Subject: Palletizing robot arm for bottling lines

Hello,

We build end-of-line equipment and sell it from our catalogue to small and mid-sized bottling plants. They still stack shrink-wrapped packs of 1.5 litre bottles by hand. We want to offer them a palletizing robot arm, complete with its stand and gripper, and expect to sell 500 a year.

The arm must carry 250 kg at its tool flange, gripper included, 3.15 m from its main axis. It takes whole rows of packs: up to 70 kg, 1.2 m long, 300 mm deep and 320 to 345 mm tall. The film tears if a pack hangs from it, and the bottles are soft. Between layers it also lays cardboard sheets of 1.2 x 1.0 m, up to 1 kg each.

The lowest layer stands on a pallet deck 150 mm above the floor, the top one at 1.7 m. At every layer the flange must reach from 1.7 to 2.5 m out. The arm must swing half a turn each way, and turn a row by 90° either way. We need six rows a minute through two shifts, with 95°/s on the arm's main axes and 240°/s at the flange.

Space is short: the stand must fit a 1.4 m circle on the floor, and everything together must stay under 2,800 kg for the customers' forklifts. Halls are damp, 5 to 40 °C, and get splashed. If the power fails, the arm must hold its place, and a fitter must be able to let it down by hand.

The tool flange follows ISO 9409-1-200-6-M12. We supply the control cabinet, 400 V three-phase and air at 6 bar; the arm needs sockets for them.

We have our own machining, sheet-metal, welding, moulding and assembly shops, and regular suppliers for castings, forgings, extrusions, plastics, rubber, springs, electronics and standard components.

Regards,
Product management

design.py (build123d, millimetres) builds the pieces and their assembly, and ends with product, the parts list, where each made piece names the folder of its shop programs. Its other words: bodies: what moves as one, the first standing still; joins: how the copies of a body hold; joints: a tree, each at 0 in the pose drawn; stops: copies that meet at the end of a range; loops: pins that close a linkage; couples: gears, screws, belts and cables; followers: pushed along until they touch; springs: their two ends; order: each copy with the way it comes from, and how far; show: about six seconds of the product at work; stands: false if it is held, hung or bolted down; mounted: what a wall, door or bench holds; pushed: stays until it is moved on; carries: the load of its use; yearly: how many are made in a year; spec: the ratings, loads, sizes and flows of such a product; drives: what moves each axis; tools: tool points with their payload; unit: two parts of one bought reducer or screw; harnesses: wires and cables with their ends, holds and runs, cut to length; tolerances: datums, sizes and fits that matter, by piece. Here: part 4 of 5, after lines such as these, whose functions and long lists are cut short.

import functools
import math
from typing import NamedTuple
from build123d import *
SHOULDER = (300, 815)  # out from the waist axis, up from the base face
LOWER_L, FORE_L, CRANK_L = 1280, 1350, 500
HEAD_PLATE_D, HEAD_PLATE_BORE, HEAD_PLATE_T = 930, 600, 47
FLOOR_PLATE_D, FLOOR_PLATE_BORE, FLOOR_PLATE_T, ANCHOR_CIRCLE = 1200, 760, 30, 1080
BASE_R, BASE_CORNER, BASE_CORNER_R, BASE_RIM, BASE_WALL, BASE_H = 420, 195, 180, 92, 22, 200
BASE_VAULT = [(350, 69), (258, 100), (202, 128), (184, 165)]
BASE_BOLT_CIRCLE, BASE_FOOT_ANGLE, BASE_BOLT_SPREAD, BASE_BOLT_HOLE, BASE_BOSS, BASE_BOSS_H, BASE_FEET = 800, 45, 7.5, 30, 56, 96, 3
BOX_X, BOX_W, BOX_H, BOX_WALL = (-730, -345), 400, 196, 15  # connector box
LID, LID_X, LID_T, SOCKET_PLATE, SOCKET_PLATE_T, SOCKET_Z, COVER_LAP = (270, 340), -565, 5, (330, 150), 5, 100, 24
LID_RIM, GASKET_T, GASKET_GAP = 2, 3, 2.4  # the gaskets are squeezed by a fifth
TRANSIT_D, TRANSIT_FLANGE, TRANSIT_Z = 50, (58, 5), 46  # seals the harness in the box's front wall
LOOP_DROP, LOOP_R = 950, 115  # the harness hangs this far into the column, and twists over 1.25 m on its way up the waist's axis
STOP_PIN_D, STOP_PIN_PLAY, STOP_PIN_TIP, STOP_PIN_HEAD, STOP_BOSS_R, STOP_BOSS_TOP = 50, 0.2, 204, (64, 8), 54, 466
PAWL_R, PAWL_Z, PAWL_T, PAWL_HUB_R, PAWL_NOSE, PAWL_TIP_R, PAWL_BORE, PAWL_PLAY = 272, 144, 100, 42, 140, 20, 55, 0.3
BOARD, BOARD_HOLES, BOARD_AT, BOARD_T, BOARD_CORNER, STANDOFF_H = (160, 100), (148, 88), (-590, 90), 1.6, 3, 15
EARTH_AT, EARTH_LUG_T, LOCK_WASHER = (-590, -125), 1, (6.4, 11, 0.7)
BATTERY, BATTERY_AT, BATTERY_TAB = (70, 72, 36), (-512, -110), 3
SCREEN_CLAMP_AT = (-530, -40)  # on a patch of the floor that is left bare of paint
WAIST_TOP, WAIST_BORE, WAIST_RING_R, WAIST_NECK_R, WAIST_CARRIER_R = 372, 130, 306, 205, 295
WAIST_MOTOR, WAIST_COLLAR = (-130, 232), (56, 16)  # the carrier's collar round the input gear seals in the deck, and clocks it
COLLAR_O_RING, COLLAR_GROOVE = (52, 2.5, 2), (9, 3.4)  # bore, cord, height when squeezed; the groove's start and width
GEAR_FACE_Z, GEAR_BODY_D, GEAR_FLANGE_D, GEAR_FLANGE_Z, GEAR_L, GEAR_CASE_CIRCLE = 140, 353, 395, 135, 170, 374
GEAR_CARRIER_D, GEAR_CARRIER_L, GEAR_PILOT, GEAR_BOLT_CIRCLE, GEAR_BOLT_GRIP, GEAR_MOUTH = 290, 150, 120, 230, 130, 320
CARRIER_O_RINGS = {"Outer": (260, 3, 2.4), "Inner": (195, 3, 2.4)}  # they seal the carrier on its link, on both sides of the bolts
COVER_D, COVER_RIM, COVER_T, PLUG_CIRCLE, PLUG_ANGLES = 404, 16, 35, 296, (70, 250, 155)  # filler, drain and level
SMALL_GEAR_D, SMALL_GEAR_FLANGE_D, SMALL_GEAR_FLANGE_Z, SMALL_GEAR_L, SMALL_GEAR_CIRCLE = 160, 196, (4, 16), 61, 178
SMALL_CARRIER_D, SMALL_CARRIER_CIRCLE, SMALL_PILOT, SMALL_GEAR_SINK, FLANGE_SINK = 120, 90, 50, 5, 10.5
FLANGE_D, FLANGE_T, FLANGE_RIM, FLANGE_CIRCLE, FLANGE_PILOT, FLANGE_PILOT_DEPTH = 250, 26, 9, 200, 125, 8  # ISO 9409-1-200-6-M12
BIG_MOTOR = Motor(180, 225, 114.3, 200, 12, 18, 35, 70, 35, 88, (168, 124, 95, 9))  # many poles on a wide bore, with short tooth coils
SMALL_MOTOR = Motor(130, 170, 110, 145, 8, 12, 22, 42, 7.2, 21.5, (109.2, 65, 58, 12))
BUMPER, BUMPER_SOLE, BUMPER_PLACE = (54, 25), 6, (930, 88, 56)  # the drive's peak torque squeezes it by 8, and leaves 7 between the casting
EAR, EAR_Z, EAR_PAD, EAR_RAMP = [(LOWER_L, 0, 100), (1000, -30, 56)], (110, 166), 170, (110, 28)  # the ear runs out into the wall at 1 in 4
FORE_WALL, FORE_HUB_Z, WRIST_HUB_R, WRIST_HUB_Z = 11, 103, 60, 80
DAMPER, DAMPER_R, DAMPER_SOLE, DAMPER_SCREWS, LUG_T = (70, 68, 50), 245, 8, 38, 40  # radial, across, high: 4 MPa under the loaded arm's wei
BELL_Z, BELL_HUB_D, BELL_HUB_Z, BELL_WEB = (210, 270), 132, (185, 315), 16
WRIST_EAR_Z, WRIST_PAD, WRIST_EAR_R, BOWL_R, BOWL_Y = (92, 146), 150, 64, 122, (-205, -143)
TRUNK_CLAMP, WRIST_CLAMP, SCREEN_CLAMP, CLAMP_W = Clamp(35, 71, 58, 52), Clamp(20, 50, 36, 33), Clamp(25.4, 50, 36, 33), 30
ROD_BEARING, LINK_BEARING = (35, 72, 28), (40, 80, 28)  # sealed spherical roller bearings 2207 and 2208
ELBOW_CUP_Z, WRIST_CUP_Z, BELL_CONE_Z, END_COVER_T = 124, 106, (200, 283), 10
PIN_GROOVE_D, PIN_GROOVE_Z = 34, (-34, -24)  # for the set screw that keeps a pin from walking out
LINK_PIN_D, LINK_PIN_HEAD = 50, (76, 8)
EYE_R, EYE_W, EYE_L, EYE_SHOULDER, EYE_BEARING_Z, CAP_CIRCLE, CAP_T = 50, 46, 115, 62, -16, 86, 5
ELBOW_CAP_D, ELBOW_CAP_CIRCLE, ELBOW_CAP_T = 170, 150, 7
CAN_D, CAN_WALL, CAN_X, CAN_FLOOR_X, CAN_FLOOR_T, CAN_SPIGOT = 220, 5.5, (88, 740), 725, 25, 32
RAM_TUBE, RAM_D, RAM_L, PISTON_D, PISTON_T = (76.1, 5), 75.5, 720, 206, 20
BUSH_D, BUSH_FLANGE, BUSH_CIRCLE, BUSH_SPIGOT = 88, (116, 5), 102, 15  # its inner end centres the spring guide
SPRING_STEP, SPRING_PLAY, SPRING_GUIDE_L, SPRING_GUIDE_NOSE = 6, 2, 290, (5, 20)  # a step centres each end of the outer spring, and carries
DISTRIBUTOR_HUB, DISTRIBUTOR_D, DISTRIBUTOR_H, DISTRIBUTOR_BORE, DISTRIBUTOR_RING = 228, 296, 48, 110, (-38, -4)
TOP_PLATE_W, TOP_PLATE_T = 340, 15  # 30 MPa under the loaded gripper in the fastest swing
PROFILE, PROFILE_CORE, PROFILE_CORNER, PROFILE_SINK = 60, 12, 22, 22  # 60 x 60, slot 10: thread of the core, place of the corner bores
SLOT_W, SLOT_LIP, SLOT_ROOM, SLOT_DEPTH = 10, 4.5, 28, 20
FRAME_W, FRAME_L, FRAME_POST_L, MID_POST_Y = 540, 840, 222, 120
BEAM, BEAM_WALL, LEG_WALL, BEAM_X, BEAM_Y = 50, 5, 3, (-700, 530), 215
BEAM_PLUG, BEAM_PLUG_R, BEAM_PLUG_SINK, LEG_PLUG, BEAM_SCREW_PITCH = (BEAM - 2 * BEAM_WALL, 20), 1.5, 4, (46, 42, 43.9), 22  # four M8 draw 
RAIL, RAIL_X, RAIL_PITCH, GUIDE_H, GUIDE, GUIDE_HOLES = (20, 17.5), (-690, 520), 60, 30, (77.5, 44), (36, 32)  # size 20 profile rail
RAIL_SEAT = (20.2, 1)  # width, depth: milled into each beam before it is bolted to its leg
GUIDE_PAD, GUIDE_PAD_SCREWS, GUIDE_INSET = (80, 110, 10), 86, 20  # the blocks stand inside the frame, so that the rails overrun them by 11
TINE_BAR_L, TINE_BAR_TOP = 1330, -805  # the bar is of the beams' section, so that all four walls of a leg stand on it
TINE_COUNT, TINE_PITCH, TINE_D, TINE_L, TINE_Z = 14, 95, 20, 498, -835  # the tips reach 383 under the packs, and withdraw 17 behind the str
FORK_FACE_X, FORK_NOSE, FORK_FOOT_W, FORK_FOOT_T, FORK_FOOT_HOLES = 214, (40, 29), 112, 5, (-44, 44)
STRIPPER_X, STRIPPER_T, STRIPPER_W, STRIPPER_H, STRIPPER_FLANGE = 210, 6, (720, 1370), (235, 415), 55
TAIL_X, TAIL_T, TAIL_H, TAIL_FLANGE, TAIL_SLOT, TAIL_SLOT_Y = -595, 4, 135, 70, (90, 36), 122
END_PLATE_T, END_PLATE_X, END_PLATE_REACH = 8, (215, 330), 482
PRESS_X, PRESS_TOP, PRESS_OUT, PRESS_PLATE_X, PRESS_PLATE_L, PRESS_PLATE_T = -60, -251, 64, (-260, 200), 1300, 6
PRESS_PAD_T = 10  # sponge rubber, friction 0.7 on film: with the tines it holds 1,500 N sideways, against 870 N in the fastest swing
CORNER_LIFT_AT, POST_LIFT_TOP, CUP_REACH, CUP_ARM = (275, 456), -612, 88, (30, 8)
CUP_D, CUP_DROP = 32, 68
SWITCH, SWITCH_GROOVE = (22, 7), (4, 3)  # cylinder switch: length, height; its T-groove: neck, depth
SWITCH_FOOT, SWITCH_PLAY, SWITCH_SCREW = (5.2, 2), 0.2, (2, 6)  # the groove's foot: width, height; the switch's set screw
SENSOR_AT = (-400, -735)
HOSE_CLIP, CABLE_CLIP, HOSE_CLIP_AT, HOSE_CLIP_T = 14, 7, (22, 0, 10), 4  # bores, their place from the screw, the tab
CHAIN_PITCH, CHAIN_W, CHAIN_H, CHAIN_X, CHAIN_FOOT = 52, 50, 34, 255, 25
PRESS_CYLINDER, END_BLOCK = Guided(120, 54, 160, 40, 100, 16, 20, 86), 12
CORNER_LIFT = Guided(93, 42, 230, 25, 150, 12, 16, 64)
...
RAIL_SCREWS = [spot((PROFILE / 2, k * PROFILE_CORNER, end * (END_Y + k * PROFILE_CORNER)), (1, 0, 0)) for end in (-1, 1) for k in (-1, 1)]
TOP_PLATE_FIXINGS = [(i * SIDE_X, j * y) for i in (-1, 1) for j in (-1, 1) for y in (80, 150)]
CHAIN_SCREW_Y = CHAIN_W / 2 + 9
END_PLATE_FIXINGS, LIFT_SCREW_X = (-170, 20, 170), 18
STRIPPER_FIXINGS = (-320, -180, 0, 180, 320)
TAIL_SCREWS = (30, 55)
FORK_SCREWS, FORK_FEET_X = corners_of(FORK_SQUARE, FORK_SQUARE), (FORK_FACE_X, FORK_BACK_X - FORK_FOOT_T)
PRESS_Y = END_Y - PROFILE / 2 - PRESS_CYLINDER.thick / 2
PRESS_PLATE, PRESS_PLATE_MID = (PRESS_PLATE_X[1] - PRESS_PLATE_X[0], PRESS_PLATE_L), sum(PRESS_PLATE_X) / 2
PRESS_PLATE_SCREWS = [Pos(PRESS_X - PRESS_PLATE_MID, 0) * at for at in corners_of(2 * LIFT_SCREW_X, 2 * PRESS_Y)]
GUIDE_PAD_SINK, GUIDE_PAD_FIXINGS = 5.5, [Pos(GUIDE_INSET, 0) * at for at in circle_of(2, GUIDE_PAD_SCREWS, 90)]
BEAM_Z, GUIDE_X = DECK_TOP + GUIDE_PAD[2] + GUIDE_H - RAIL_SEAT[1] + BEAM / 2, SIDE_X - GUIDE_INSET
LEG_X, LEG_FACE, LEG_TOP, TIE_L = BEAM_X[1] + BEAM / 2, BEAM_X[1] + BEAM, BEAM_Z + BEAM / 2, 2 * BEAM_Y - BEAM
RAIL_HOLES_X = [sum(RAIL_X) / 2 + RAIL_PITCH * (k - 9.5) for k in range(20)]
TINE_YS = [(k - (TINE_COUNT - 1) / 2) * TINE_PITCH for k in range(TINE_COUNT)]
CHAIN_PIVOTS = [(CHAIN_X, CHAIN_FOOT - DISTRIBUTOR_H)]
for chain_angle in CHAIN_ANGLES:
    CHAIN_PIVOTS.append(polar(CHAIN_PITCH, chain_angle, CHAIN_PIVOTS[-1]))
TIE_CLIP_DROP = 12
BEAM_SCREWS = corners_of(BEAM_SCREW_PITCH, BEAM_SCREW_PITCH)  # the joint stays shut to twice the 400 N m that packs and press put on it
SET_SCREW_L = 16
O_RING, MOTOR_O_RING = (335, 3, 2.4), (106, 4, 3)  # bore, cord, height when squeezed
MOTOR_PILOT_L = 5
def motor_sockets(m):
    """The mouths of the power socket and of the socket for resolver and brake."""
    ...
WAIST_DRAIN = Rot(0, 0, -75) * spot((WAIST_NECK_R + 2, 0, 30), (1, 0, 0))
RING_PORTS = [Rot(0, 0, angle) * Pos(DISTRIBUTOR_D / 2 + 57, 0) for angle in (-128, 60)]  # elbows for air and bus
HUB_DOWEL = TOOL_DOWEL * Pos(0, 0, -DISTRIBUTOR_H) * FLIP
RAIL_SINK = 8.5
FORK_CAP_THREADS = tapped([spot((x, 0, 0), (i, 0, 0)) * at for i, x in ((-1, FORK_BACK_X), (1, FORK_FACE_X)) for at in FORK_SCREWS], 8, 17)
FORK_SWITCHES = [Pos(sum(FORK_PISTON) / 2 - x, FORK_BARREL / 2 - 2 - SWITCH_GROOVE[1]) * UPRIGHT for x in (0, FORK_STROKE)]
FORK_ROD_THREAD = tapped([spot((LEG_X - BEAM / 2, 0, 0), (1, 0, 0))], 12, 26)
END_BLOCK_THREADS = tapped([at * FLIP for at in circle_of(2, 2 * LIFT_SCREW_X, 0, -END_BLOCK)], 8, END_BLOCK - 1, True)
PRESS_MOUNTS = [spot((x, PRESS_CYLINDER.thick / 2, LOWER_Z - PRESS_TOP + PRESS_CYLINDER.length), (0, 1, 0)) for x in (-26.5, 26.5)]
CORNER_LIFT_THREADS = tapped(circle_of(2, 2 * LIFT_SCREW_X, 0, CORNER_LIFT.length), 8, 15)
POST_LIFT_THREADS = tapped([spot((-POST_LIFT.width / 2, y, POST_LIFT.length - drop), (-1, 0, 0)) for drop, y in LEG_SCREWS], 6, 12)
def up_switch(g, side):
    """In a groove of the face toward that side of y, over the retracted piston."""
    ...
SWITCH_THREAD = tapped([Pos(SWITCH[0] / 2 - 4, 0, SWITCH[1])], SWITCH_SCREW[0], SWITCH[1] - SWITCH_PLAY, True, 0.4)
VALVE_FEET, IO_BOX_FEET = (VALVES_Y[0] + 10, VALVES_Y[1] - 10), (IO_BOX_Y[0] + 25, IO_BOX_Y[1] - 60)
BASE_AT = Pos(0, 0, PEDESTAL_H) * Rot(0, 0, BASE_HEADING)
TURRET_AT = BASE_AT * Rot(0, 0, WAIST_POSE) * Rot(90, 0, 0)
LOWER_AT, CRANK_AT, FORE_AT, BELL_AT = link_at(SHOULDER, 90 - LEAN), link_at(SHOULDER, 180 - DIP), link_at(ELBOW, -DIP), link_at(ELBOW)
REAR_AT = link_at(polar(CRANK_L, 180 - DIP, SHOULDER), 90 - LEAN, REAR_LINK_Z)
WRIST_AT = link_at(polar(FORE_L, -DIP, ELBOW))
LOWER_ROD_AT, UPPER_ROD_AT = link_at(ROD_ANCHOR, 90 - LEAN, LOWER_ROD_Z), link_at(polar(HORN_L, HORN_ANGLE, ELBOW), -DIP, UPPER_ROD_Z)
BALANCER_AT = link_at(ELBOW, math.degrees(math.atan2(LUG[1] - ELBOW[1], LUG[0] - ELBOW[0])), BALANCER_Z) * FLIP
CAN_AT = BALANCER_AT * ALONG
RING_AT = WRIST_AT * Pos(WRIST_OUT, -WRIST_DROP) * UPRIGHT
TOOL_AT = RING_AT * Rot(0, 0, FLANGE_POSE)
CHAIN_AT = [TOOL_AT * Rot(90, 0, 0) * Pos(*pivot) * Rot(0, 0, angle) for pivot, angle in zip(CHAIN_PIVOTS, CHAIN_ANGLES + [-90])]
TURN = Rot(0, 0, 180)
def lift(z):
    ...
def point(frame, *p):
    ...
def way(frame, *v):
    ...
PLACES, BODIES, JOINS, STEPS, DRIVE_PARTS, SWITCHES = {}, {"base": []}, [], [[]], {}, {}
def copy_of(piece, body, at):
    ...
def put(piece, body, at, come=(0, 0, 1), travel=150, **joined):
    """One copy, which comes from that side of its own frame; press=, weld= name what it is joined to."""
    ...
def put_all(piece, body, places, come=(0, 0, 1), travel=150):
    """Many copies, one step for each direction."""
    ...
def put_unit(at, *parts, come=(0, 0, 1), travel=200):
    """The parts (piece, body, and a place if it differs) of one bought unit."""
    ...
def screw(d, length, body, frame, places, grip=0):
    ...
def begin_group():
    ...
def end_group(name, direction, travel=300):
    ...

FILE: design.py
def fit_motor(axis, size, m, at, body, gear, carrier):
    if m is BIG_MOTOR:  # the wrist's motor and reducer lie on liquid gasket
        put("Motor O-ring", body, at * lift(-MOTOR_PILOT_L - MOTOR_O_RING[2] / 2))
    rotor = axis + " rotor"
    parts = [(f"{size} motor {part}", body) for part in ("stator", "housing", "cover", "brake", "resolver")]
    bearings = [(f"{size} motor bearing", body, at * lift(z)) for z in (0, 0.61 * m.length)]
    begin_group()
    turning, stator, _, cover, *_ = put_unit(at, (f"{size} motor rotor", rotor), *parts, *bearings)
    gear = put(gear, rotor, at, (0, 0, -1), press=turning)
    end_group(axis + " motor", way(at), 200)
    screw(m.screw, 35 if m is BIG_MOTOR else 25, body, at, motor_bolts(m), m.flange)
    DRIVE_PARTS[axis] = dict(motor=m, at=at, body=body, by=[stator, turning], between=[gear, carrier], cover=cover)


def fit_diamond_pin(body, at, piece):
    put("Diamond pin", body, at, travel=40, press=piece)


def fit_bearing(kind, at, housing, axle, come=(0, 0, 1)):
    rings = ("cup", "cone") if kind in ("Elbow", "Pivot") else ("outer ring", "inner ring")
    return put_unit(at, (f"{kind} bearing {rings[0]}", housing), (f"{kind} bearing {rings[1]}", axle), come=come)


def fit_clamp(piece, body, at, clamp, length):
    put(piece, body, at, travel=40)
    screw(6, length, body, at, clamp_screws(clamp), clamp.height)


def fit_damper(body, at):
    put("Damper", body, at, travel=30)
    screw(8, 20, body, at, DAMPER_BOLTS, DAMPER_SOLE)


def fit_pin(body, frame, at, casting):
    put("Rod pin", body, frame * at, press=casting)
    put("Set screw", body, frame * over_groove(at, PIN_GROOVE_D / 2 + SET_SCREW_L), travel=40)


def close_eye(at, body, pin_body):
    put("Locknut KM7", pin_body, at * lift(EYE_BEARING_Z + ROD_BEARING[2]))
    put("Rod cap", body, at * EYE_SEAT.at, travel=30)
    screw(5, 16, body, at * EYE_SEAT.at, CAP_SCREWS, CAP_T)


def build_base():
    floor = put("Floor plate", "base", Location())
    column = put("Column", "base", lift(FLOOR_PLATE_T), weld=floor)
    head = put("Head plate", "base", BASE_AT * lift(-HEAD_PLATE_T), weld=column)
    # dowels are m6 in H7, driven in with retaining compound, and drawn at their nominal size
    JOINS.extend([pin, head, "press"] for pin in put_all("Base dowel", "base", [BASE_AT * at * lift(-35) for at in BASE_DOWELS]))
    begin_group()
    base = put("Base", "base", BASE_AT)
    for at in WAIST_DAMPERS:
        fit_damper("base", BASE_AT * at)
    put("Stop pawl", "stop pawl", BASE_AT * PAWL_AT * lift(PAWL_PLAY))
    put("Pawl pin", "base", BASE_AT * PAWL_AT, press=base)
    case = BASE_AT * lift(BASE_H)
    fit_diamond_pin("base", case * WAIST_DOWEL, base)
    _, carrier = put_unit(case, ("Waist reducer case", "base"), ("Waist reducer carrier", "turret", TURRET_AT * UPRIGHT * lift(BASE_H)))
    put("Oil plug", "base", case * WAIST_DRAIN, travel=30)
    put("Collar O-ring", "turret", TURRET_AT * UPRIGHT * Pos(*WAIST_MOTOR, WAIST_TOP + COLLAR_GROOVE[0] + COLLAR_GROOVE[1] / 2), travel=30)
    screw(16, 60, "base", BASE_AT * lift(BASE_VAULT[-1][1]), [at * FLIP for at in WAIST_BOLTS])
    end_group("foot", [0, 0, 1])
    put_all("Base washer", "base", [BASE_AT * at * lift(BASE_BOSS_H) for at in BASE_BOLTS])
    put_all("Base bolt", "base", [BASE_AT * at * lift(BASE_BOSS_H + 4) for at in BASE_BOLTS])
    turret = put("Turret", "turret", TURRET_AT, (0, 1, 0))
    screw(16, 80, "turret", TURRET_AT * DECK_PADS[0].at, WAIST_BOLTS)
    put("Cable guide", "turret", TURRET_AT * DECK_PADS[0].at, travel=60, press=turret)
    fit_clamp("Trunk clamp", "turret", TURRET_AT * TRUNK_CLAMP_SEAT.at, TRUNK_CLAMP, 70)
    put("Stop pin", "turret", TURRET_AT * STOP_PIN_AT, travel=270)
    put("Set screw", "turret", TURRET_AT * STOP_PIN_LOCK * lift((STOP_PIN_D - STOP_PIN_PLAY) / 2 + SET_SCREW_L), travel=40)
    for at in (ANCHOR_PIN, LUG_PIN):
        fit_pin("turret", TURRET_AT, at, turret)
    fit_motor("waist", "Main", BIG_MOTOR, TURRET_AT * WAIST_MOTOR_AT * TURN, "turret", "Waist input gear", carrier)
    put_all("Oil plug", "turret", [TURRET_AT * at for at in (*DECK_PLUGS, CORE_PLUG_AT)])


def build_shoulder():
    for axis, piece, body, link, side in (("shoulder", "Lower arm", "lower arm", LOWER_AT, FLIP), ("forearm", "Crank", "crank", CRANK_AT, SIDES[0])):
        case = TURRET_AT * Pos(*SHOULDER) * side * lift(GEAR_FACE_Z) * (TURN if side is FLIP else Location())
        cover = case * lift(GEAR_L)
        motor, output = cover * lift(COVER_T), link * side * lift(GEAR_FACE_Z)
        begin_group()
        casting = put(piece, body, link)
        fit_diamond_pin(body, output * CARRIER_DOWEL, casting)
        for at in damper_seats(-1 if side is FLIP else 1):
            fit_damper(body, link * at)
        end_group(body, way(link, 1, 0, 0), 800)  # it hangs from the crane until its reducer is bolted on
        begin_group()
        _, carrier = put_unit(case, ("Arm reducer case", "turret"), ("Arm reducer carrier", body, output))
        for name, size in CARRIER_O_RINGS.items():
            put(name + " carrier O-ring", body, output * lift(size[2] / 2), (0, 0, -1), 30)
        end_group(axis + " reducer", way(case), 200)
        screw(16, 160, body, output, CARRIER_BOLTS, GEAR_BOLT_GRIP)
        put("Cover O-ring", "turret", cover * lift(-O_RING[2] / 2))
        put("Drive cover", "turret", cover)
        screw(12, 75, "turret", cover, CASE_BOLTS, COVER_RIM)
        put_all("Oil plug", "turret", [cover * at for at in COVER_PLUGS])
        fit_motor(axis, "Main", BIG_MOTOR, motor, "turret", "Arm input gear", carrier)

def build_elbow():
    put_all("Bumper", "lower arm", [LOWER_AT * at for at in BUMPERS_AT], travel=30)
    screw(8, 16, "lower arm", LOWER_AT, BUMPERS_AT, BUMPER_SOLE)
    begin_group()
    forearm = put("Forearm", "forearm", FORE_AT)
    put("Elbow hub", "forearm", FORE_AT * FLIP, travel=2 * FORE_HUB_Z + 10, press=forearm)
    for seat in WRIST_BUSH_SEATS:
        put("Wrist bush", "forearm", FORE_AT * seat.at, press=forearm)
    end_group("forearm", way(FORE_AT, 0.2, 1, 0), 400)
    for side, piece, ear in zip(SIDES, ("Right stub", "Left stub"), EAR_FACES):
        at = FORE_AT * side
        put("Elbow seal", "lower arm", at * lift(EAR_Z[0] + 1), press="Lower arm-1")
        put(piece, "forearm", at)
        fit_bearing("Elbow", at * lift(ELBOW_CUP_Z), "lower arm", "forearm")
        put("Locknut KM14", "forearm", at * lift(ELBOW_CONE_Z), travel=200)
        cap = put("Elbow cap", "lower arm", LOWER_AT * ear, travel=200)
        put("Pivot seal", "lower arm", LOWER_AT * ear * lift(ELBOW_CAP_T) * FLIP, (0, 0, -1), press=cap)
        screw(6, 16, "lower arm", LOWER_AT * ear, ELBOW_CAP_SCREWS, ELBOW_CAP_T)
    begin_group()
    link = put("Rear link", "rear link", REAR_AT)
    for x, body in ((0, "crank"), (LOWER_L, "forearm")):
        fit_bearing("Link", REAR_AT * Pos(x, 0, -LINK_BEARING[2] / 2), "rear link", body)
        put("Circlip", "rear link", REAR_AT * Pos(x, 0, LINK_BEARING[2] / 2), snap=link)
    end_group("rear link", way(CRANK_AT, 1, 0, 0))
    for face, body, casting in ((CRANK_AT * fork_face(CRANK_L), "crank", "Crank-1"), (FORE_AT * fork_face(-CRANK_L), "forearm", "Forearm-1")):
        put("Link pin", body, face, travel=LINK_PIN_L + 5, press=casting)
        at = face * lift(-LINK_PIN_STEP - LINK_BEARING[2]) * FLIP
        put("Link sleeve", body, at, travel=70)
        screw(12, 40, body, at, [Location()], LINK_SLEEVE_L + LINK_PIN_HEAD[1] - LINK_SLEEVE_SINK)


def build_wrist():
    begin_group()
    housing = put("Wrist housing", "wrist", WRIST_AT)
    fit_pin("wrist", WRIST_AT, HORN_PIN, housing)
    fit_clamp("Wrist clamp", "wrist", WRIST_AT * WRIST_CLAMP_SEAT.at, WRIST_CLAMP, 50)
    case, motor = WRIST_AT * WRIST_GEAR_AT, WRIST_AT * WRIST_MOTOR_AT * TURN
    _, carrier = put_unit(case, ("Wrist reducer case", "wrist"), ("Wrist reducer carrier", "gripper", TOOL_AT * lift(FLANGE_T)), come=(0, 0, -1))
    screw(8, 20, "wrist", case * lift(SMALL_GEAR_FLANGE_Z[0] + SMALL_GEAR_SINK), [at * FLIP for at in SMALL_GEAR_BOLTS])
    fit_motor("flange", "Wrist", SMALL_MOTOR, motor, "wrist", "Wrist input gear", carrier)
    put_all("Wrist plug", "wrist", [WRIST_AT * at for at in WRIST_PORTS], travel=30)
    begin_group()  # the flange takes both its pins on the press, so that the reducer's bearings are spared
    flange = put("Tool flange", "gripper", TOOL_AT)
    for at in (lift(FLANGE_T) * FLANGE_DOWEL, TOOL_DOWEL * FLIP):
        fit_diamond_pin("gripper", TOOL_AT * at, flange)
    end_group("tool flange", way(TOOL_AT, 0, 0, -1), 150)
    screw(10, 25, "gripper", TOOL_AT, [seat.at for seat in FLANGE_SINKS], -FLANGE_SINK)
    end_group("wrist", way(FORE_AT, 1, 0, 0))
    for side in SIDES:
        put("Pivot seal", "wrist", WRIST_AT * side * lift(WRIST_EAR_Z[0] + 3), press=housing)
        put("Wrist spacer", "forearm", WRIST_AT * side)  # picked by length, which sets the bearings' preload
        fit_bearing("Pivot", WRIST_AT * side * lift(WRIST_CUP_Z), "wrist", "forearm")
    put("Wrist shaft", "forearm", WRIST_AT, (0, 0, -1), 320)
    put("Locknut KM10", "forearm", WRIST_AT * lift(WRIST_CONE_Z))
    for side in SIDES:
        put("End cover", "wrist", WRIST_AT * side * lift(WRIST_PAD), press=housing)


def build_rod(piece, body, at, ends, direction):
    begin_group()
    tube = put(piece, body, at * ALONG * lift(EYE_L))
    for end, _ in ends:
        put("Rod eye", body, end, (-1, 0, 0), weld=tube)
    for end, pin_body in ends:
        fit_bearing("Rod", end * lift(EYE_BEARING_Z), body, pin_body)
    end_group(body, direction)


def build_levelling():
    """The upper rod hangs inside the bell crank and outside the horn, so the two go on together."""
    inner, horn = UPPER_ROD_AT * FLIP, UPPER_ROD_AT * Pos(FORE_L, 0) * TURN
    begin_group()
    bell = put("Bell crank", "bell crank", BELL_AT)
    for at in BELL_PINS:
        fit_pin("bell crank", BELL_AT, at, bell)
    fit_bearing("Pivot", BELL_AT * lift(BELL_CUP_Z[0]) * FLIP, "bell crank", "forearm")
    put("Bell crank seal", "bell crank", BELL_AT * lift(BELL_HUB_Z[0] + 2), (0, 0, -1), press=bell)
    build_rod("Upper rod", "upper rod", UPPER_ROD_AT, ((inner, "bell crank"), (horn, "wrist")), way(inner))
    close_eye(inner, "upper rod", "bell crank")
    end_group("bell crank", way(BELL_AT))
    fit_bearing("Pivot", BELL_AT * lift(BELL_CUP_Z[1]), "bell crank", "forearm")
    put("Locknut KM10", "forearm", BELL_AT * lift(BELL_CONE_Z[1]))
    put("End cover", "bell crank", BELL_AT * lift(BELL_HUB_Z[1]), press=bell)
    close_eye(horn, "upper rod", "wrist")
    ends = ((LOWER_ROD_AT, "turret"), (LOWER_ROD_AT * Pos(LOWER_L, 0) * TURN, "bell crank"))
    build_rod("Lower rod", "lower rod", LOWER_ROD_AT, ends, way(LOWER_ROD_AT))
    for end, pin_body in ends:
        close_eye(end, "lower rod", pin_body)


def build_balancer():
    lower_eye = BALANCER_AT * Pos(BALANCER_L, 0) * TURN
    begin_group()
    can = put("Can", "balancer", CAN_AT)
    put("Can floor", "balancer", CAN_AT * lift(CAN_FLOOR_X), weld=can)
    put("Ram bush", "balancer", CAN_AT * lift(CAN_FLOOR_X))
    screw(5, 16, "balancer", CAN_AT * lift(CAN_FLOOR_X), BUSH_SCREWS, BUSH_FLANGE[1])
    begin_group()
    ram = put("Ram", "ram", CAN_AT * lift(RAM_TOP))
    put("Ram plug", "ram", CAN_AT * lift(RAM_TOP), (0, 0, -1), weld=ram)
    put("Ram eye", "ram", lower_eye, (-1, 0, 0), weld=ram)
    end_group("ram", way(CAN_AT), 600)
    for piece, z in (("Spring guide", CAN_FLOOR_X), ("Outer spring", SPRING_TOP), ("Inner spring", SPRING_TOP + SPRING_STEP)):
        put(piece, "balancer", CAN_AT * lift(z), (0, 0, -1), 700)
    begin_group()
    put("Piston", "ram", CAN_AT * lift(SPRING_TOP))
    STEPS[-1].append({"put": [copy_of("Guide band", "ram", CAN_AT * lift(SPRING_TOP))], "in_place": "wound"})
    end_group("piston", way(CAN_AT, 0, 0, -1), 200)  # under a press, which preloads the springs
    screw(20, 65, "ram", CAN_AT * lift(SPRING_TOP - PISTON_T), [FLIP])
    put("Can head", "balancer", BALANCER_AT, (-1, 0, 0))
    put_all("Can screw", "balancer", [CAN_AT * at for at in CAN_SCREWS], travel=30)
    fit_bearing("Rod", BALANCER_AT * lift(EYE_BEARING_Z), "balancer", "forearm")
    fit_bearing("Rod", lower_eye * lift(EYE_BEARING_Z), "ram", "turret")
    end_group("balancer", way(BALANCER_AT))
    close_eye(BALANCER_AT, "balancer", "forearm")
    close_eye(lower_eye, "ram", "turret")


def build_connector_box():
    put_all("Standoff", "base", [BASE_AT * at for at in BOARD_FEET], travel=20)
    board = BASE_AT * Pos(*BOARD_AT, BOX_WALL + STANDOFF_H)
    put("Resolver board", "base", board, travel=260)
    screw(4, 8, "base", board, corners_of(*BOARD_HOLES), BOARD_T)
    put("Earth lock washer", "base", BASE_AT * Pos(*EARTH_AT, BOX_WALL), travel=260)  # it bites into the iron under the earth wire's lug
    put("Screw M6x12", "base", BASE_AT * Pos(*EARTH_AT, BOX_WALL + LOCK_WASHER[2] + EARTH_LUG_T), travel=260)
    battery = BASE_AT * Pos(*BATTERY_AT, BOX_WALL)
    put("Battery", "base", battery, travel=260)
    screw(4, 10, "base", battery, BATTERY_SCREWS, BATTERY_TAB)
    fit_clamp("Screen clamp", "base", BASE_AT * Pos(*SCREEN_CLAMP_AT, BOX_WALL), SCREEN_CLAMP, 50)
    put("Cable transit", "base", BASE_AT * TRANSIT_AT, travel=25, press="Base-1")
    plate = BASE_AT * SOCKET_PLATE_AT * lift(GASKET_GAP)
    put("Plate gasket", "base", BASE_AT * SOCKET_PLATE_AT)
    put("Socket plate", "base", plate)
    screw(6, 20, "base", plate, SOCKET_PLATE_SCREWS, SOCKET_PLATE_T)
    for piece, at in (("Power socket", POWER_SOCKET_AT), ("Signal socket", SIGNAL_SOCKET_AT), ("Bus socket", BUS_SOCKET_AT), ("Air inlet", AIR_INLET_AT)):
        put(piece, "base", plate * at)
    screw(4, 10, "base", plate * POWER_SOCKET_AT, POWER_SCREWS, 4)
    put_all("Release button", "base", [plate * at for at in BUTTONS_AT])
    put("Button guard", "base", plate * GUARD_AT)
    screw(5, 20, "base", plate * GUARD_AT, GUARD_SCREWS, GUARD_T)


def close_connector_box():
    put("Lid gasket", "base", BASE_AT * LID_AT)
    put("Box lid", "base", BASE_AT * LID_AT * lift(GASKET_GAP))
    screw(6, 20, "base", BASE_AT * LID_AT, LID_SCREWS, GASKET_GAP + LID_T)


def on_slot(x, y, z, out=(0, 0, 1), run=(0, 1, 0)):
    """A fixing on a face of the gripper's frame; x runs along the slot."""
    return Plane(origin=(x, y, z), x_dir=run, z_dir=out).location


BELOW, ACROSS = (0, 0, -1), (1, 0, 0)
PRESS_AT = [Pos(PRESS_X, j * PRESS_Y, PRESS_TOP - PRESS_CYLINDER.length) * turn for j, turn in ((-1, Location()), (1, TURN))]
CORNER_LIFTS_AT = [Pos(CORNER_LIFT_AT[0], j * CORNER_LIFT_AT[1], FRAME_BOTTOM - END_PLATE_T - CORNER_LIFT.length) for j in (-1, 1)]
POST_LIFTS_AT = [Pos(LEG_FACE + POST_LIFT.width / 2, j * BEAM_Y, POST_LIFT_TOP - POST_LIFT.length) for j in (-1, 1)]
CUP_AT = Pos(CUP_REACH, 0, -END_BLOCK - CUP_ARM[1])
GUIDES_AT = [turn * Pos(GUIDE_X, j * BEAM_Y, DECK_TOP) for j in (-1, 1) for turn in (TURN, Location())]
FIXINGS = {
    "press": [on_slot(PRESS_X + at.position.X, j * (END_Y - PROFILE / 2), LOWER_Z, (0, -j, 0), ACROSS) for j in (-1, 1) for at in PRESS_MOUNTS],
    "end plates": [on_slot(x, j * END_Y, FRAME_BOTTOM, BELOW, ACROSS) for j in (-1, 1) for x in END_PLATE_FIXINGS],
    "guides": [on_slot(*(pad * at).position) for pad in GUIDES_AT for at in GUIDE_PAD_FIXINGS],
    "cylinder": [on_slot(i * SIDE_X, y, DECK_TOP) for i in (-1, 1) for y in FORK_FOOT_HOLES],
    "stripper": [on_slot(SIDE_X, y, FRAME_BOTTOM, BELOW) for y in STRIPPER_FIXINGS],
    "clips": [*(on_slot(SIDE_X, j * (END_Y - PROFILE / 2), -255, (0, -j, 0), (0, 0, 1)) for j in (-1, 1)),
              on_slot(SIDE_X, PROFILE / 2 - MID_POST_Y, -205, (0, 1, 0), (0, 0, 1)),
              *(on_slot(SIDE_X - PROFILE / 2, j * MID_POST_Y, -180, (-1, 0, 0), (0, 0, 1)) for j in (1, -1))],
    "top plate": [on_slot(x, y, FRAME_TOP) for x, y in TOP_PLATE_FIXINGS],
    "controls": [on_slot(-SIDE_X, y, FRAME_TOP) for y in VALVE_FEET] + [on_slot(SIDE_X, y, FRAME_TOP) for y in IO_BOX_FEET]}


CLIPS_AT = [*FIXINGS["clips"], on_slot(LEG_FACE, -HOSE_CLIP_AT[0], BEAM_Z - TIE_CLIP_DROP, ACROSS)]


def slide_in_nuts(*groups):
    put_all("Slot nut", "gripper", [TOOL_AT * at * lift(-SLOT_LIP) for group in groups for at in FIXINGS[group]], ACROSS, FRAME_L)


def build_tier(z, up, cross_nuts, side_nuts):
    """Two side rails and two cross rails; the counterbores of the side rails face up or down."""
    rails = [TOOL_AT * Plane(origin=(i * SIDE_X, 0, z), x_dir=(i, 0, 0), z_dir=(0, -i * up, 0)).location for i in (-1, 1)]
    put("Side rail", "gripper", rails[0])
    put_all("Cross rail", "gripper", [TOOL_AT * Pos(0, j * END_Y, z) * ALONG for j in (-1, 1)])
    slide_in_nuts(*cross_nuts)
    put("Side rail", "gripper", rails[1], ACROSS)
    slide_in_nuts(*side_nuts)
    for rail in rails:
        screw(6, 80, "gripper", rail, RAIL_SCREWS)
    return [rail * seat.at for rail in rails for seat in RAIL_SINKS]


def fit_cup(at, body):
    put("Cup arm", body, at * lift(-END_BLOCK - CUP_ARM[1]), BELOW, 20)
    screw(8, 16, body, at, [hole.at for hole in END_BLOCK_THREADS], CUP_ARM[1])
    put_unit(at * CUP_AT, ("Cup holder", body), ("Suction cup", body, at * CUP_AT * lift(-CUP_DROP)), come=BELOW, travel=60)


def fit_cylinder(at, barrel, rod, switch, places, **more):
    """It is bought with its switches, whose places are given by their signals."""
    names = put_unit(at, barrel, rod, *((switch, barrel[1], at * place) for place in places.values()), **more)
    put_all("Switch screw", barrel[1], [at * place * SWITCH_THREAD[0].at * lift(SWITCH_SCREW[1] - SWITCH[1]) for place in places.values()], travel=12)
    SWITCHES.update({signal: (name, at * place * lift(SWITCH[1])) for name, (signal, place) in zip(names[2:], places.items())})


def build_carriage():
    quarter = Rot(0, 0, 90)
    begin_group()
    tie = put("Carriage tie", "fork", TOOL_AT * Pos(LEG_X, 0, BEAM_Z) * quarter)
    legs = [put("Carriage leg", "fork", TOOL_AT * Pos(LEG_X, j * BEAM_Y, LEG_TOP) * ALONG, (0, j, 0), weld=tie) for j in (-1, 1)]
    for leg, at in zip(legs, PLACES["Carriage leg"]):
        put("Leg plug", "fork", at, (-1, 0, 0), weld=leg)
    put("Tine bar", "fork", TOOL_AT * Pos(LEG_X, 0, TINE_BAR_TOP - BEAM / 2) * quarter, BELOW, weld=legs)
    put_all("Tine", "fork", [TOOL_AT * spot((LEG_FACE - BEAM_WALL, y, TINE_Z), (-1, 0, 0)) for y in TINE_YS])
    put_all("Tine bolt", "fork", [TOOL_AT * spot((LEG_FACE, y, TINE_Z), ACROSS) for y in TINE_YS])
    for j in (-1, 1):
        at = TOOL_AT * Pos(0, j * BEAM_Y, BEAM_Z)
        begin_group()
        beam = put("Carriage beam", "fork", at)
        put("Beam plug", "fork", at * ALONG * lift(BEAM_X[1] - BEAM_PLUG_SINK), weld=beam)
        end_group(f"beam {len(PLACES['Carriage beam'])}", way(at, -1, 0, 0))
        screw(8, 70, "fork", at * ALONG * lift(LEG_FACE), BEAM_SCREWS)  # drawn tight once the guides have set the beams parallel
        rail = at * lift(RAIL_SEAT[1] - BEAM / 2) * FLIP
        _, *blocks = put_unit(rail, ("Guide rail", "fork"), *[("Guide block", "gripper", rail * Pos(i * GUIDE_X, 0)) for i in (-1, 1)], travel=60)
        for covered in (False, True):
            screw(5, 16, "fork", rail, [Pos(x, 0) for x in RAIL_HOLES_X if (abs(abs(x) - GUIDE_X) < GUIDE[0] / 2 + 5) == covered], RAIL[1] - RAIL_SINK)
        STEPS[-1][-1]["aside"] = {name: [2 * RAIL_PITCH, 0, 0] for name in blocks}
    put_all("Guide pad", "gripper", [TOOL_AT * at for at in GUIDES_AT], BELOW, 30)
    screw(5, 10, "gripper", TOOL_AT, [pad * at * FLIP for pad in GUIDES_AT for at in corners_of(*GUIDE_HOLES)], -GUIDE_PAD_SINK)
    end_group("carriage", list(ACROSS), 1000)
    put("Tail plate", "fork", TOOL_AT * Plane(origin=(TAIL_X, 0, BEAM_Z + BEAM / 2), x_dir=(0, -1, 0), z_dir=ACROSS).location, (0, -1, 0))
    screw(5, 10, "fork", TOOL_AT, [Pos(TAIL_X + x, j * BEAM_Y, BEAM_Z + BEAM / 2) for x in TAIL_SCREWS for j in (-1, 1)], TAIL_T)


def fit_distributor():
    hub, _ = put_unit(TOOL_AT, ("Distributor hub", "gripper"), ("Distributor ring", "wrist", RING_AT), come=BELOW)
    fit_diamond_pin("gripper", TOOL_AT * HUB_DOWEL, hub)
    screw(8, 100, "wrist", RING_AT, [Pos(*TORQUE_POST, DISTRIBUTOR_RING[0]) * FLIP])


def build_gripper():
    begin_group()
    sinks = build_tier(LOWER_Z, -1, ("press", "end plates"), ("guides", "cylinder", "stripper"))
    put_all("Frame post", "gripper", [TOOL_AT * Pos(i * SIDE_X, y, (UPPER_Z + LOWER_Z) / 2) for i in (-1, 1) for y in POST_YS])
    screw(12, 60, "gripper", Location(), sinks, -PROFILE_SINK)
    slide_in_nuts("clips")
    put_all("Hose clip", "gripper", [TOOL_AT * at for at in CLIPS_AT[:-2]], travel=20)
    put("Cable clip", "gripper", TOOL_AT * CLIPS_AT[-2], travel=20)
    screw(8, 16, "gripper", TOOL_AT, CLIPS_AT[:-1], HOSE_CLIP_T)
    for at, switches in zip(PRESS_AT, ({}, {"PRESS_UP": up_switch(PRESS_CYLINDER, 1)})):  # a pressure switch tells that it has clamped
        fit_cylinder(TOOL_AT * at, ("Press cylinder", "gripper"), ("Press slide", "press plate", TOOL_AT * at * lift(-PRESS_OUT)), "Press switch", switches, come=(0, 1, 0))
    screw(8, 70, "gripper", TOOL_AT, FIXINGS["press"], PRESS_CYLINDER.thick)
    begin_group()
    fit_cylinder(TOOL_AT * lift(BEAM_Z), ("Fork cylinder", "gripper"), ("Fork rod", "fork"), "Fork switch", dict(zip(("FORK_OUT", "FORK_IN"), FORK_SWITCHES)))
    for i, x in zip((1, -1), FORK_FEET_X):
        put("Cylinder foot", "gripper", TOOL_AT * Plane(origin=(x, 0, DECK_TOP), x_dir=(0, -1, 0), z_dir=ACROSS).location, (0, 0, i), 400)
    screw(8, 20, "gripper", TOOL_AT * lift(BEAM_Z), [hole.at for hole in FORK_CAP_THREADS], FORK_FOOT_T)
    end_group("fork cylinder", [0, 0, 1])
    screw(8, 20, "gripper", TOOL_AT, FIXINGS["cylinder"], FORK_FOOT_T)
    build_carriage()
    screw(8, 20, "gripper", TOOL_AT, FIXINGS["guides"], GUIDE_PAD[2])
    put_all("Screw M12x25", "fork", [TOOL_AT * lift(BEAM_Z) * FORK_ROD_THREAD[0].at * lift(BEAM_WALL)])
    put("Carriage clip", "fork", TOOL_AT * CLIPS_AT[-1])
    screw(5, 10, "fork", TOOL_AT, CLIPS_AT[-1:], HOSE_CLIP_T)
    begin_group()
    sinks = build_tier(UPPER_Z, 1, (), ("top plate", "controls"))
    end_group("upper tier", [0, 0, 1])
    screw(12, 60, "gripper", Location(), sinks, -PROFILE_SINK)
    put("Top plate", "gripper", TOOL_AT * lift(FRAME_TOP))
    screw(8, 25, "gripper", TOOL_AT, FIXINGS["top plate"], TOP_PLATE_T)
    put("Valve terminal", "gripper", TOOL_AT)
    put("IO box", "gripper", TOOL_AT)
    screw(8, 20, "gripper", TOOL_AT, FIXINGS["controls"], 8)
    put("Stripper plate", "gripper", TOOL_AT * Plane(origin=(STRIPPER_X, 0, FRAME_BOTTOM), x_dir=(0, 1, 0), z_dir=ACROSS).location, (0, 0, -1), 100)
    screw(8, 20, "gripper", TOOL_AT, FIXINGS["stripper"], STRIPPER_T)
    put("Pack sensor", "gripper", TOOL_AT * on_slot(STRIPPER_X + STRIPPER_T, *SENSOR_AT, ACROSS))
    for k, (at, plate) in enumerate(zip(CORNER_LIFTS_AT, (lift(FRAME_BOTTOM) * FLIP, lift(FRAME_BOTTOM - END_PLATE_T))), 1):
        begin_group()
        put("End plate", "gripper", TOOL_AT * plate)
        switches = {f"LIFT{k}_UP": up_switch(CORNER_LIFT, 1 if k % 2 else -1)}
        fit_cylinder(TOOL_AT * at, ("Corner lift", "gripper"), ("Corner lift slide", f"cup {k}"), "Corner lift switch", switches, come=BELOW)
        screw(8, 20, "gripper", TOOL_AT * at, [hole.at for hole in CORNER_LIFT_THREADS], END_PLATE_T)
        fit_cup(TOOL_AT * at, f"cup {k}")
        end_group(f"corner {k}", [0, 0, -1], 30)
    screw(8, 20, "gripper", TOOL_AT, FIXINGS["end plates"], END_PLATE_T)
    for k, at in enumerate(POST_LIFTS_AT, 3):
        switches = {f"LIFT{k}_UP": up_switch(POST_LIFT, 1 if k % 2 else -1)}
        fit_cylinder(TOOL_AT * at, ("Leg lift", "fork"), ("Leg lift slide", f"cup {k}"), "Leg lift switch", switches, come=ACROSS)
        put_all("Screw M6x12", "fork", [TOOL_AT * at * hole.at * lift(LEG_WALL) for hole in POST_LIFT_THREADS])
        fit_cup(TOOL_AT * at, f"cup {k}")
    put("Chain fixed end", "gripper", CHAIN_AT[0] * TURN, (-1, 0, 0))
    put("Chain moving end", "fork", CHAIN_AT[-1], (-1, 0, 0))
    for body, x, z in (("gripper", CHAIN_X, -DISTRIBUTOR_H), ("fork", CHAIN_PIVOTS[-1][0], BEAM_Z + BEAM / 2)):
        screw(5, 16, body, TOOL_AT, [Pos(x, j * CHAIN_SCREW_Y, z) for j in (-1, 1)], 5)
    STEPS[-1].extend({"put": [copy_of("Chain link", f"chain link {k}", at)], "in_place": "opened"} for k, at in enumerate(CHAIN_AT[:-1], 1))  # sprung over the pins
    end_group("gripper", [0, 0, -1], 400)
    bolts = [copy_of("Screw M12x80", "gripper", TOOL_AT * lift(FRAME_TOP) * at * FLIP) for at in TOOL_BOLTS]
    STEPS[-1].append({"put": bolts, "path": [[0, 0, -150], [0, 600, 0]]})  # in between the frame's tiers, then up
    plate = TOOL_AT * Pos(PRESS_PLATE_MID, 0, PRESS_TOP - PRESS_CYLINDER.length - PRESS_OUT - END_BLOCK - PRESS_PLATE_T)
    begin_group()
    backing = put("Press plate", "press plate", plate)
    for half, come in ((lift(-PRESS_PAD_T), BELOW), (FLIP, (0, 0, 1))):
        put("Press pad", "press plate", plate * half * Pos(0, PRESS_PLATE_L / 4), come, glue=backing)
    end_group("press plate", way(plate, -1, 0, 0), 600)
    put_all("Press plate screw", "press plate", [plate * at * FLIP for at in PRESS_PLATE_SCREWS], travel=30)

for stage in (build_base, build_shoulder, build_elbow, build_wrist, build_levelling, build_balancer, fit_distributor, build_connector_box, close_connector_box, build_gripper):
    stage()


# ================================================================ wiring and hoses
# The controller stands in a cabinet of its own; its stop circuit cuts the motors' and the brakes' supply, and the brakes close.
#   400 V from the cabinet's four drives, power socket: axes 1 to 3, 15 A on 4 x 4 mm2 each; axis 4, 4 A on 4 x 1.5 mm2
#   24 V 3 A, signal socket: the resolver board (J1), and through the release buttons (J6) one brake at a time
#   without the mains, a portable 24 V 2 Ah battery pack plugs into the signal socket instead, on +24V and GND only
#   24 V 2.2 A from the brake contactor, signal socket: all brakes, through the board's diodes
#   7.2 V from the battery (J7): without the 24 V the board goes on reading the resolvers in short bursts, and counts their turns
#   resolver, brake and winding thermistor of each axis: J2 to J5, one screened cable of five pairs, whose drain wire is earthed through the board's standoffs
#   the motor cables' screens: on the plugs' shells at the motors; in the base, bared in a metal clamp on the iron, which the power socket's shell joins to the cabinet's screens
#   24 V 2 A and fieldbus, bus socket: through the distributor to the gripper's I/O box, its valves, its pack sensor and seven cylinder switches
#   protective earth, power socket: a core to each motor, and a wire of its own to a screw in the base
#   air, 6 bar: from the inlet through the distributor to the valve terminal
MAIN_AXES, MOTOR_AMPS, BRAKE_AMPS = ("waist", "shoulder", "forearm", "flange"), (15, 15, 15, 4), (0.6, 0.6, 0.6, 0.4)
CONTROL_NETS = ["+24V", "GND", "LINK_A", "LINK_B", "BRAKES", "GND", "BRAKES", "GND"]
CORE_COLOURS = ["white", "brown", "green", "yellow", "grey", "pink", "blue", "red", "black", "violet", "clear"]
POWER_PINS = {"M23 6": "1263", "M17 4": "1234"}  # U, V, W and the leading earth contact
BUS_CORES = [["TOOL24V", "2", "2", "red", 2], ["TOOL0V", "3", "3", "black", 2], ["CAN_H", "4", "4", "white", 0.05], ["CAN_L", "5", "5", "blue", 0.05]]
ARM_BUNDLE, ON_X = WRIST_CLAMP.bore / 2 + BRIDGE_T / 2, (1, 0, 0)
FREE_LENGTHS = {
    "wrist>ring bus": 295, "wrist>ring air": 985, "wrist>motor 4": 190, "wrist>resolver 4": 155, "socket>J1": 110, "J6>fan": 240, "fan>button 1": 95,
    "fan>button 2": 95, "fan>button 3": 110, "fan>button 4": 135, "from>press 1": 400, "deck>lower 1": 775, "deck>shoulder": 590, "deck>forearm": 590,
    "deck>waist": 890, "waist>motor 1": 118, "waist>resolver 1": 130, "forearm>motor 3": 114, "forearm>resolver 3": 120, "shoulder>motor 2": 114,
    "shoulder>resolver 2": 120, "lower 1>lower 2": 633, "from>tool air": 440, "post 1>lift": 370, "post 1>cup": 675, "post 1>PACK": 555, "across>post 2": 340,
    "post 2>lift": 370, "post 2>cup": 675, "carriage>lift 3": 400, "carriage>cup 3": 585, "carriage>lift 4": 400, "carriage>cup 4": 585, "fore 1>fore 2": 792,
    "fore 2>wrist": 625, "first link>last link": 813, "halfway>post 1": 315, "mid post>first link": 300, "earth>lug": 137, "bus>foot": 345, "air>foot": 380,
    "foot>deck": 2865, "drive 1>screens": 200, "board 1>foot": 360, "drive 2>screens": 200, "board 2>foot": 305, "drive 3>screens": 205, "board 3>foot": 340,
    "drive 4>screens": 215, "board 4>foot": 335, "lower 2>fore 1": 805, "pack>J7": 340, "from>tool bus": 465, "from>valve bus": 755, "from>fork in": 595,
    "from>fork out": 420, "FORK_OUT input>FORK_OUT": 415, "FORK_IN input>FORK_IN": 545, "PRESS_UP input>PRESS_UP": 415, "from>press 2": 275,
    "from>press 3": 865, "from>press 4": 840, "air>post 1": 530, "vacuum>post 1": 530, "post 1>LIFT1_UP": 355, "LIFT1_UP input>halfway": 560,
    "PACK input>halfway": 545, "air>across": 695, "vacuum>across": 695, "post 2>LIFT2_UP": 355, "LIFT2_UP input>post 2": 395, "lift 3 valve>mid post": 545,
    "cup 3 valve>mid post": 545, "LIFT3_UP input>mid post": 555, "lift 4 valve>mid post": 550, "cup 4 valve>mid post": 550, "LIFT4_UP input>mid post": 560,
    "last link>carriage": 135, "carriage>LIFT3_UP": 465, "carriage>LIFT4_UP": 465, "screens>foot": 185}


def resolver_nets(k):
    return ["EXC", "GND", f"SIN{k}_HI", f"SIN{k}_LO", f"COS{k}_HI", f"COS{k}_LO", f"BRAKE{k}", "GND", f"PTC{k}", "GND", "SCREEN"]


def end(on, by, at, **more):
    return {"on": on, "by": by, "at": point(at), "out": way(at), "row": way(at, 1, 0, 0), **more}


def hold(frame, at, along, **by):
    return {**by, "at": point(frame, *at), "along": way(frame, *along)}


def run(start, finish, frame, *points):
    """Through points of that frame; a further frame among them holds for those that follow."""
    via = []
    for p in points:
        if isinstance(p, Location):
            frame = p
        else:
            via.append(point(frame, *p))
    return [start, FREE_LENGTHS.get(f"{start}>{finish}", 0), *via, finish]


def sleeved(via, cover="sleeve"):
    return {"via": via, "cover": cover}


def hose(start, finish, size="8x5"):
    return {"kind": f"blue PU hose {size}", "d": int(size.split("x")[0]), "from": start, "to": finish}


def bus_cable(start, finish):
    return {"kind": "4x0.5 screened robot cable, twisted pairs", "d": 6.5, "from": start, "to": finish, "cores": BUS_CORES}


def behind(socket, depth):
    return BASE_AT * SOCKET_PLATE_AT * socket * lift(GASKET_GAP - depth) * FLIP


def arm_harness():
    ends = {"bus": end("Bus socket-1", "M12 5", behind(BUS_SOCKET_AT, 20)), "air": end("Air inlet-1", "fitting", behind(AIR_INLET_AT, 20)),
            "ring air": end("Distributor ring-1", "fitting", RING_AT * RING_PORTS[0]), "ring bus": end("Distributor ring-1", "M12 5", RING_AT * RING_PORTS[1])}
    holds = {"foot": hold(BASE_AT * TRANSIT_AT, (0, 0, (TRANSIT_FLANGE[1] - BOX_WALL) / 2), (0, 0, -1), by="Cable transit-1"),
             "screens": hold(BASE_AT, (*SCREEN_CLAMP_AT, BOX_WALL + SCREEN_CLAMP.height / 2), ON_X, by="Screen clamp-1"),
             "deck": hold(TURRET_AT * TRUNK_CLAMP_SEAT.at, (0, 0, TRUNK_CLAMP.height / 2), ON_X, by="Trunk clamp-1"),
             "wrist": hold(WRIST_AT * WRIST_CLAMP_SEAT.at, (0, 0, WRIST_CLAMP.height / 2), ON_X, by="Wrist clamp-1"),
             **{f"lower {k}": hold(LOWER_AT, (x, y - ARM_BUNDLE, 0), ON_X, tie="Lower arm-1") for k, (x, y) in enumerate(LOWER_BRIDGES, 1)},
             **{f"fore {k}": hold(FORE_AT, (x, y + side * ARM_BUNDLE, 0), ON_X, tie="Forearm-1") for k, side, (x, y) in zip((1, 2), (1, -1), FORE_BRIDGES)}}
    bight = [polar(LOOP_R, angle, (-LOOP_R, LOOP_R - LOOP_DROP)) for angle in range(180, 361, 45)]
    hanging = [(x, 0, z) for x, z in ((-265, 12), (-2 * LOOP_R, -80), (-2 * LOOP_R, -450), *bight)]
    runs = [run("bus", "foot", BASE_AT, (-560, 20, 66)), run("air", "foot", BASE_AT, (-560, 4, 56)), run("screens", "foot", BASE_AT),
            sleeved(run("foot", "deck", BASE_AT, *hanging, (0, 0, -300), (0, 0, 200), TURRET_AT, (-20, 330, 0), (15, 425, 0), (100, 462, 0))),
            sleeved(run("deck", "lower 1", TURRET_AT, (310, 480, 0), (375, 600, 0), LOWER_AT, (10, -100, -10), (160, -80, -10))),
            sleeved(run("lower 1", "lower 2", LOWER_AT)),
            sleeved(run("lower 2", "fore 1", LOWER_AT, (1130, -76, 0), FORE_AT, (82, 40, 0), (125, 135, 0), (215, 178, 0))),
            sleeved(run("fore 1", "fore 2", FORE_AT, (640, 140, 0))),
            sleeved(run("fore 2", "wrist", FORE_AT, (1170, 25, 0), (1205, -60, -20), WRIST_AT, (-150, -80, -100), (0, -125, -165))),
            run("wrist", "ring bus", WRIST_AT, (290, -125, -190)),
            run("wrist", "ring air", WRIST_AT, (230, -100, -175), (300, -10, -130), (350, 55, -30), (415, 65, 90), (400, 45, 175), (300, -20, 190), (200, -95, 170))]
    cables = [bus_cable("bus", "ring bus"), hose("air", "ring air", "10x6.5")]
    for axis, side in (("shoulder", -1), ("forearm", 1)):  # out through the cheek's window, and up to the motor
        holds[axis] = hold(TURRET_AT, (SHOULDER[0], 528, side * 520), (0, 1, side * 0.55))
        runs.append(sleeved(run("deck", axis, TURRET_AT, (275, 462, side * 70), (262, 478, side * 190), (250, 475, side * 310), (280, 472, side * 440)), "white sleeve"))
    holds["waist"] = hold(TURRET_AT, (-112, 618, -528), (-0.35, 0.1, 0.93))
    runs.append(sleeved(run("deck", "waist", TURRET_AT, (268, 450, -75), (220, 470, -190), (195, 475, -310), (150, 510, -480), (10, 580, -595)), "white sleeve"))
    for k, (axis, amps, brake) in enumerate(zip(MAIN_AXES, MOTOR_AMPS, BRAKE_AMPS), 1):
        drive = DRIVE_PARTS[axis]
        plugs, kind, d, branch = (("M23 6", "M23 12"), "4x4", 11.5, axis) if drive["motor"] is BIG_MOTOR else (("M17 4", "M17 12"), "4x1.5", 8.5, "wrist")
        for name, plug, socket in zip((f"motor {k}", f"resolver {k}"), plugs, motor_sockets(drive["motor"])):
            ends[name] = end(drive["cover"], plug, drive["at"] * socket)
            runs.append(run(branch, name, drive["at"]))
        ends[f"drive {k}"] = end("Power socket-1", "ferrule", behind(POWER_SOCKET_AT * Pos(20 * k - 50, 0) * Rot(0, 0, 90), 18), pitch=7)
        ends[f"board {k}"] = {"board": "Resolver board-1", "ref": f"J{k + 1}", "keyed": "numbered sleeves"}
        runs += [run(f"drive {k}", "screens", BASE_AT), run(f"board {k}", "foot", BASE_AT, (-550, 105 - 20 * k, 125), (-490, 35 - 8 * k, 72))]
        *live, earth = POWER_PINS[plugs[0]]
        phases = [[f"{phase}{k}", str(pole), pin, colour, amps] for pole, (phase, pin, colour) in enumerate(zip("UVW", live, ("brown", "black", "grey")), 1)]
        signals = [[name, str(pin), str(pin), colour, brake if pin in (7, 8) else 0.05] for pin, (name, colour) in enumerate(zip(resolver_nets(k), CORE_COLOURS), 1)]
        cables += [{"kind": f"{kind} screened robot cable, PTFE cores", "d": d, "from": f"drive {k}", "to": f"motor {k}", "cores": [*phases, ["PE", "4", earth, "green-yellow", 0]]},
                   {"kind": "10x0.25 screened robot cable, twisted pairs", "d": 7.2, "from": f"board {k}", "to": f"resolver {k}", "cores": signals}]
    return {"name": "Arm", "after": "Release button-4", "ends": ends, "holds": holds, "runs": runs, "cables": cables}


def box_harnesses():
    buttons = {f"button {k}": end(f"Release button-{k}", "solder", behind(at, 26), pitch=6) for k, at in enumerate(BUTTONS_AT, 1)}
    return [{"name": "Controller link", "after": "Release button-4",
             "ends": {"socket": end("Signal socket-1", "solder", behind(SIGNAL_SOCKET_AT, 20), pitch=2), "J1": {"board": "Resolver board-1", "ref": "J1", "keyed": "numbered sleeves"}},
             "runs": [run("socket", "J1", BASE_AT, (-675, 95, 90))],
             "wires": [[name, f"socket.{k}", f"J1.{k}", f"AWG22 {colour}", 1.1] for k, (name, colour) in enumerate(zip(CONTROL_NETS, CORE_COLOURS), 1)]},
            {"name": "Battery lead", "after": "Release button-4",
             "ends": {"pack": end("Battery-1", "lead", BASE_AT * Pos(*BATTERY_AT, BOX_WALL + BATTERY[2]), pitch=3), "J7": {"board": "Resolver board-1", "ref": "J7"}},
             "runs": [sleeved(run("pack", "J7", BASE_AT, (-515, -90, 135), (-525, -20, 165), (-533, 40, 120)), "twisted")],
             "wires": [["BATTERY", "pack.1", "J7.1", "AWG22 red", 0.2], ["GND", "pack.2", "J7.2", "AWG22 black", 0.2]]},
            {"name": "Earth", "after": "Release button-4",
             "ends": {"earth": end("Power socket-1", "ferrule", behind(POWER_SOCKET_AT * Pos(39, 0), 18)),
                      "lug": end("Screw M6x12-1", "ring M6", BASE_AT * Plane(origin=(*EARTH_AT, BOX_WALL + LOCK_WASHER[2]), x_dir=(0, 0, 1), z_dir=(-1, 0, 0)).location)},
             "runs": [run("earth", "lug", BASE_AT, (-655, -121, 48))], "wires": [["PE", "earth.1", "lug.1", "4 mm2 green-yellow"]]},
            {"name": "Brake release", "after": "Release button-4", "ends": {"J6": {"board": "Resolver board-1", "ref": "J6", "keyed": "numbered sleeves"}, **buttons},
             "holds": {"fan": hold(BASE_AT, (-630, 80, 155), (-1, 0, 0))},
             "runs": [sleeved(run("J6", "fan", BASE_AT, (-510, 120, 120), (-570, 110, 160)), "ties"), *(run("fan", name, BASE_AT) for name in buttons)],
             "wires": [[name, f"J6.{2 * k - 2 + pin}", f"button {k}.{pin}", f"AWG22 {colour}", amps] for k, amps in enumerate(BRAKE_AMPS, 1)
                       for pin, name, colour in ((1, "+24V", "red"), (2, f"BRAKE{k}", "blue"))]}]
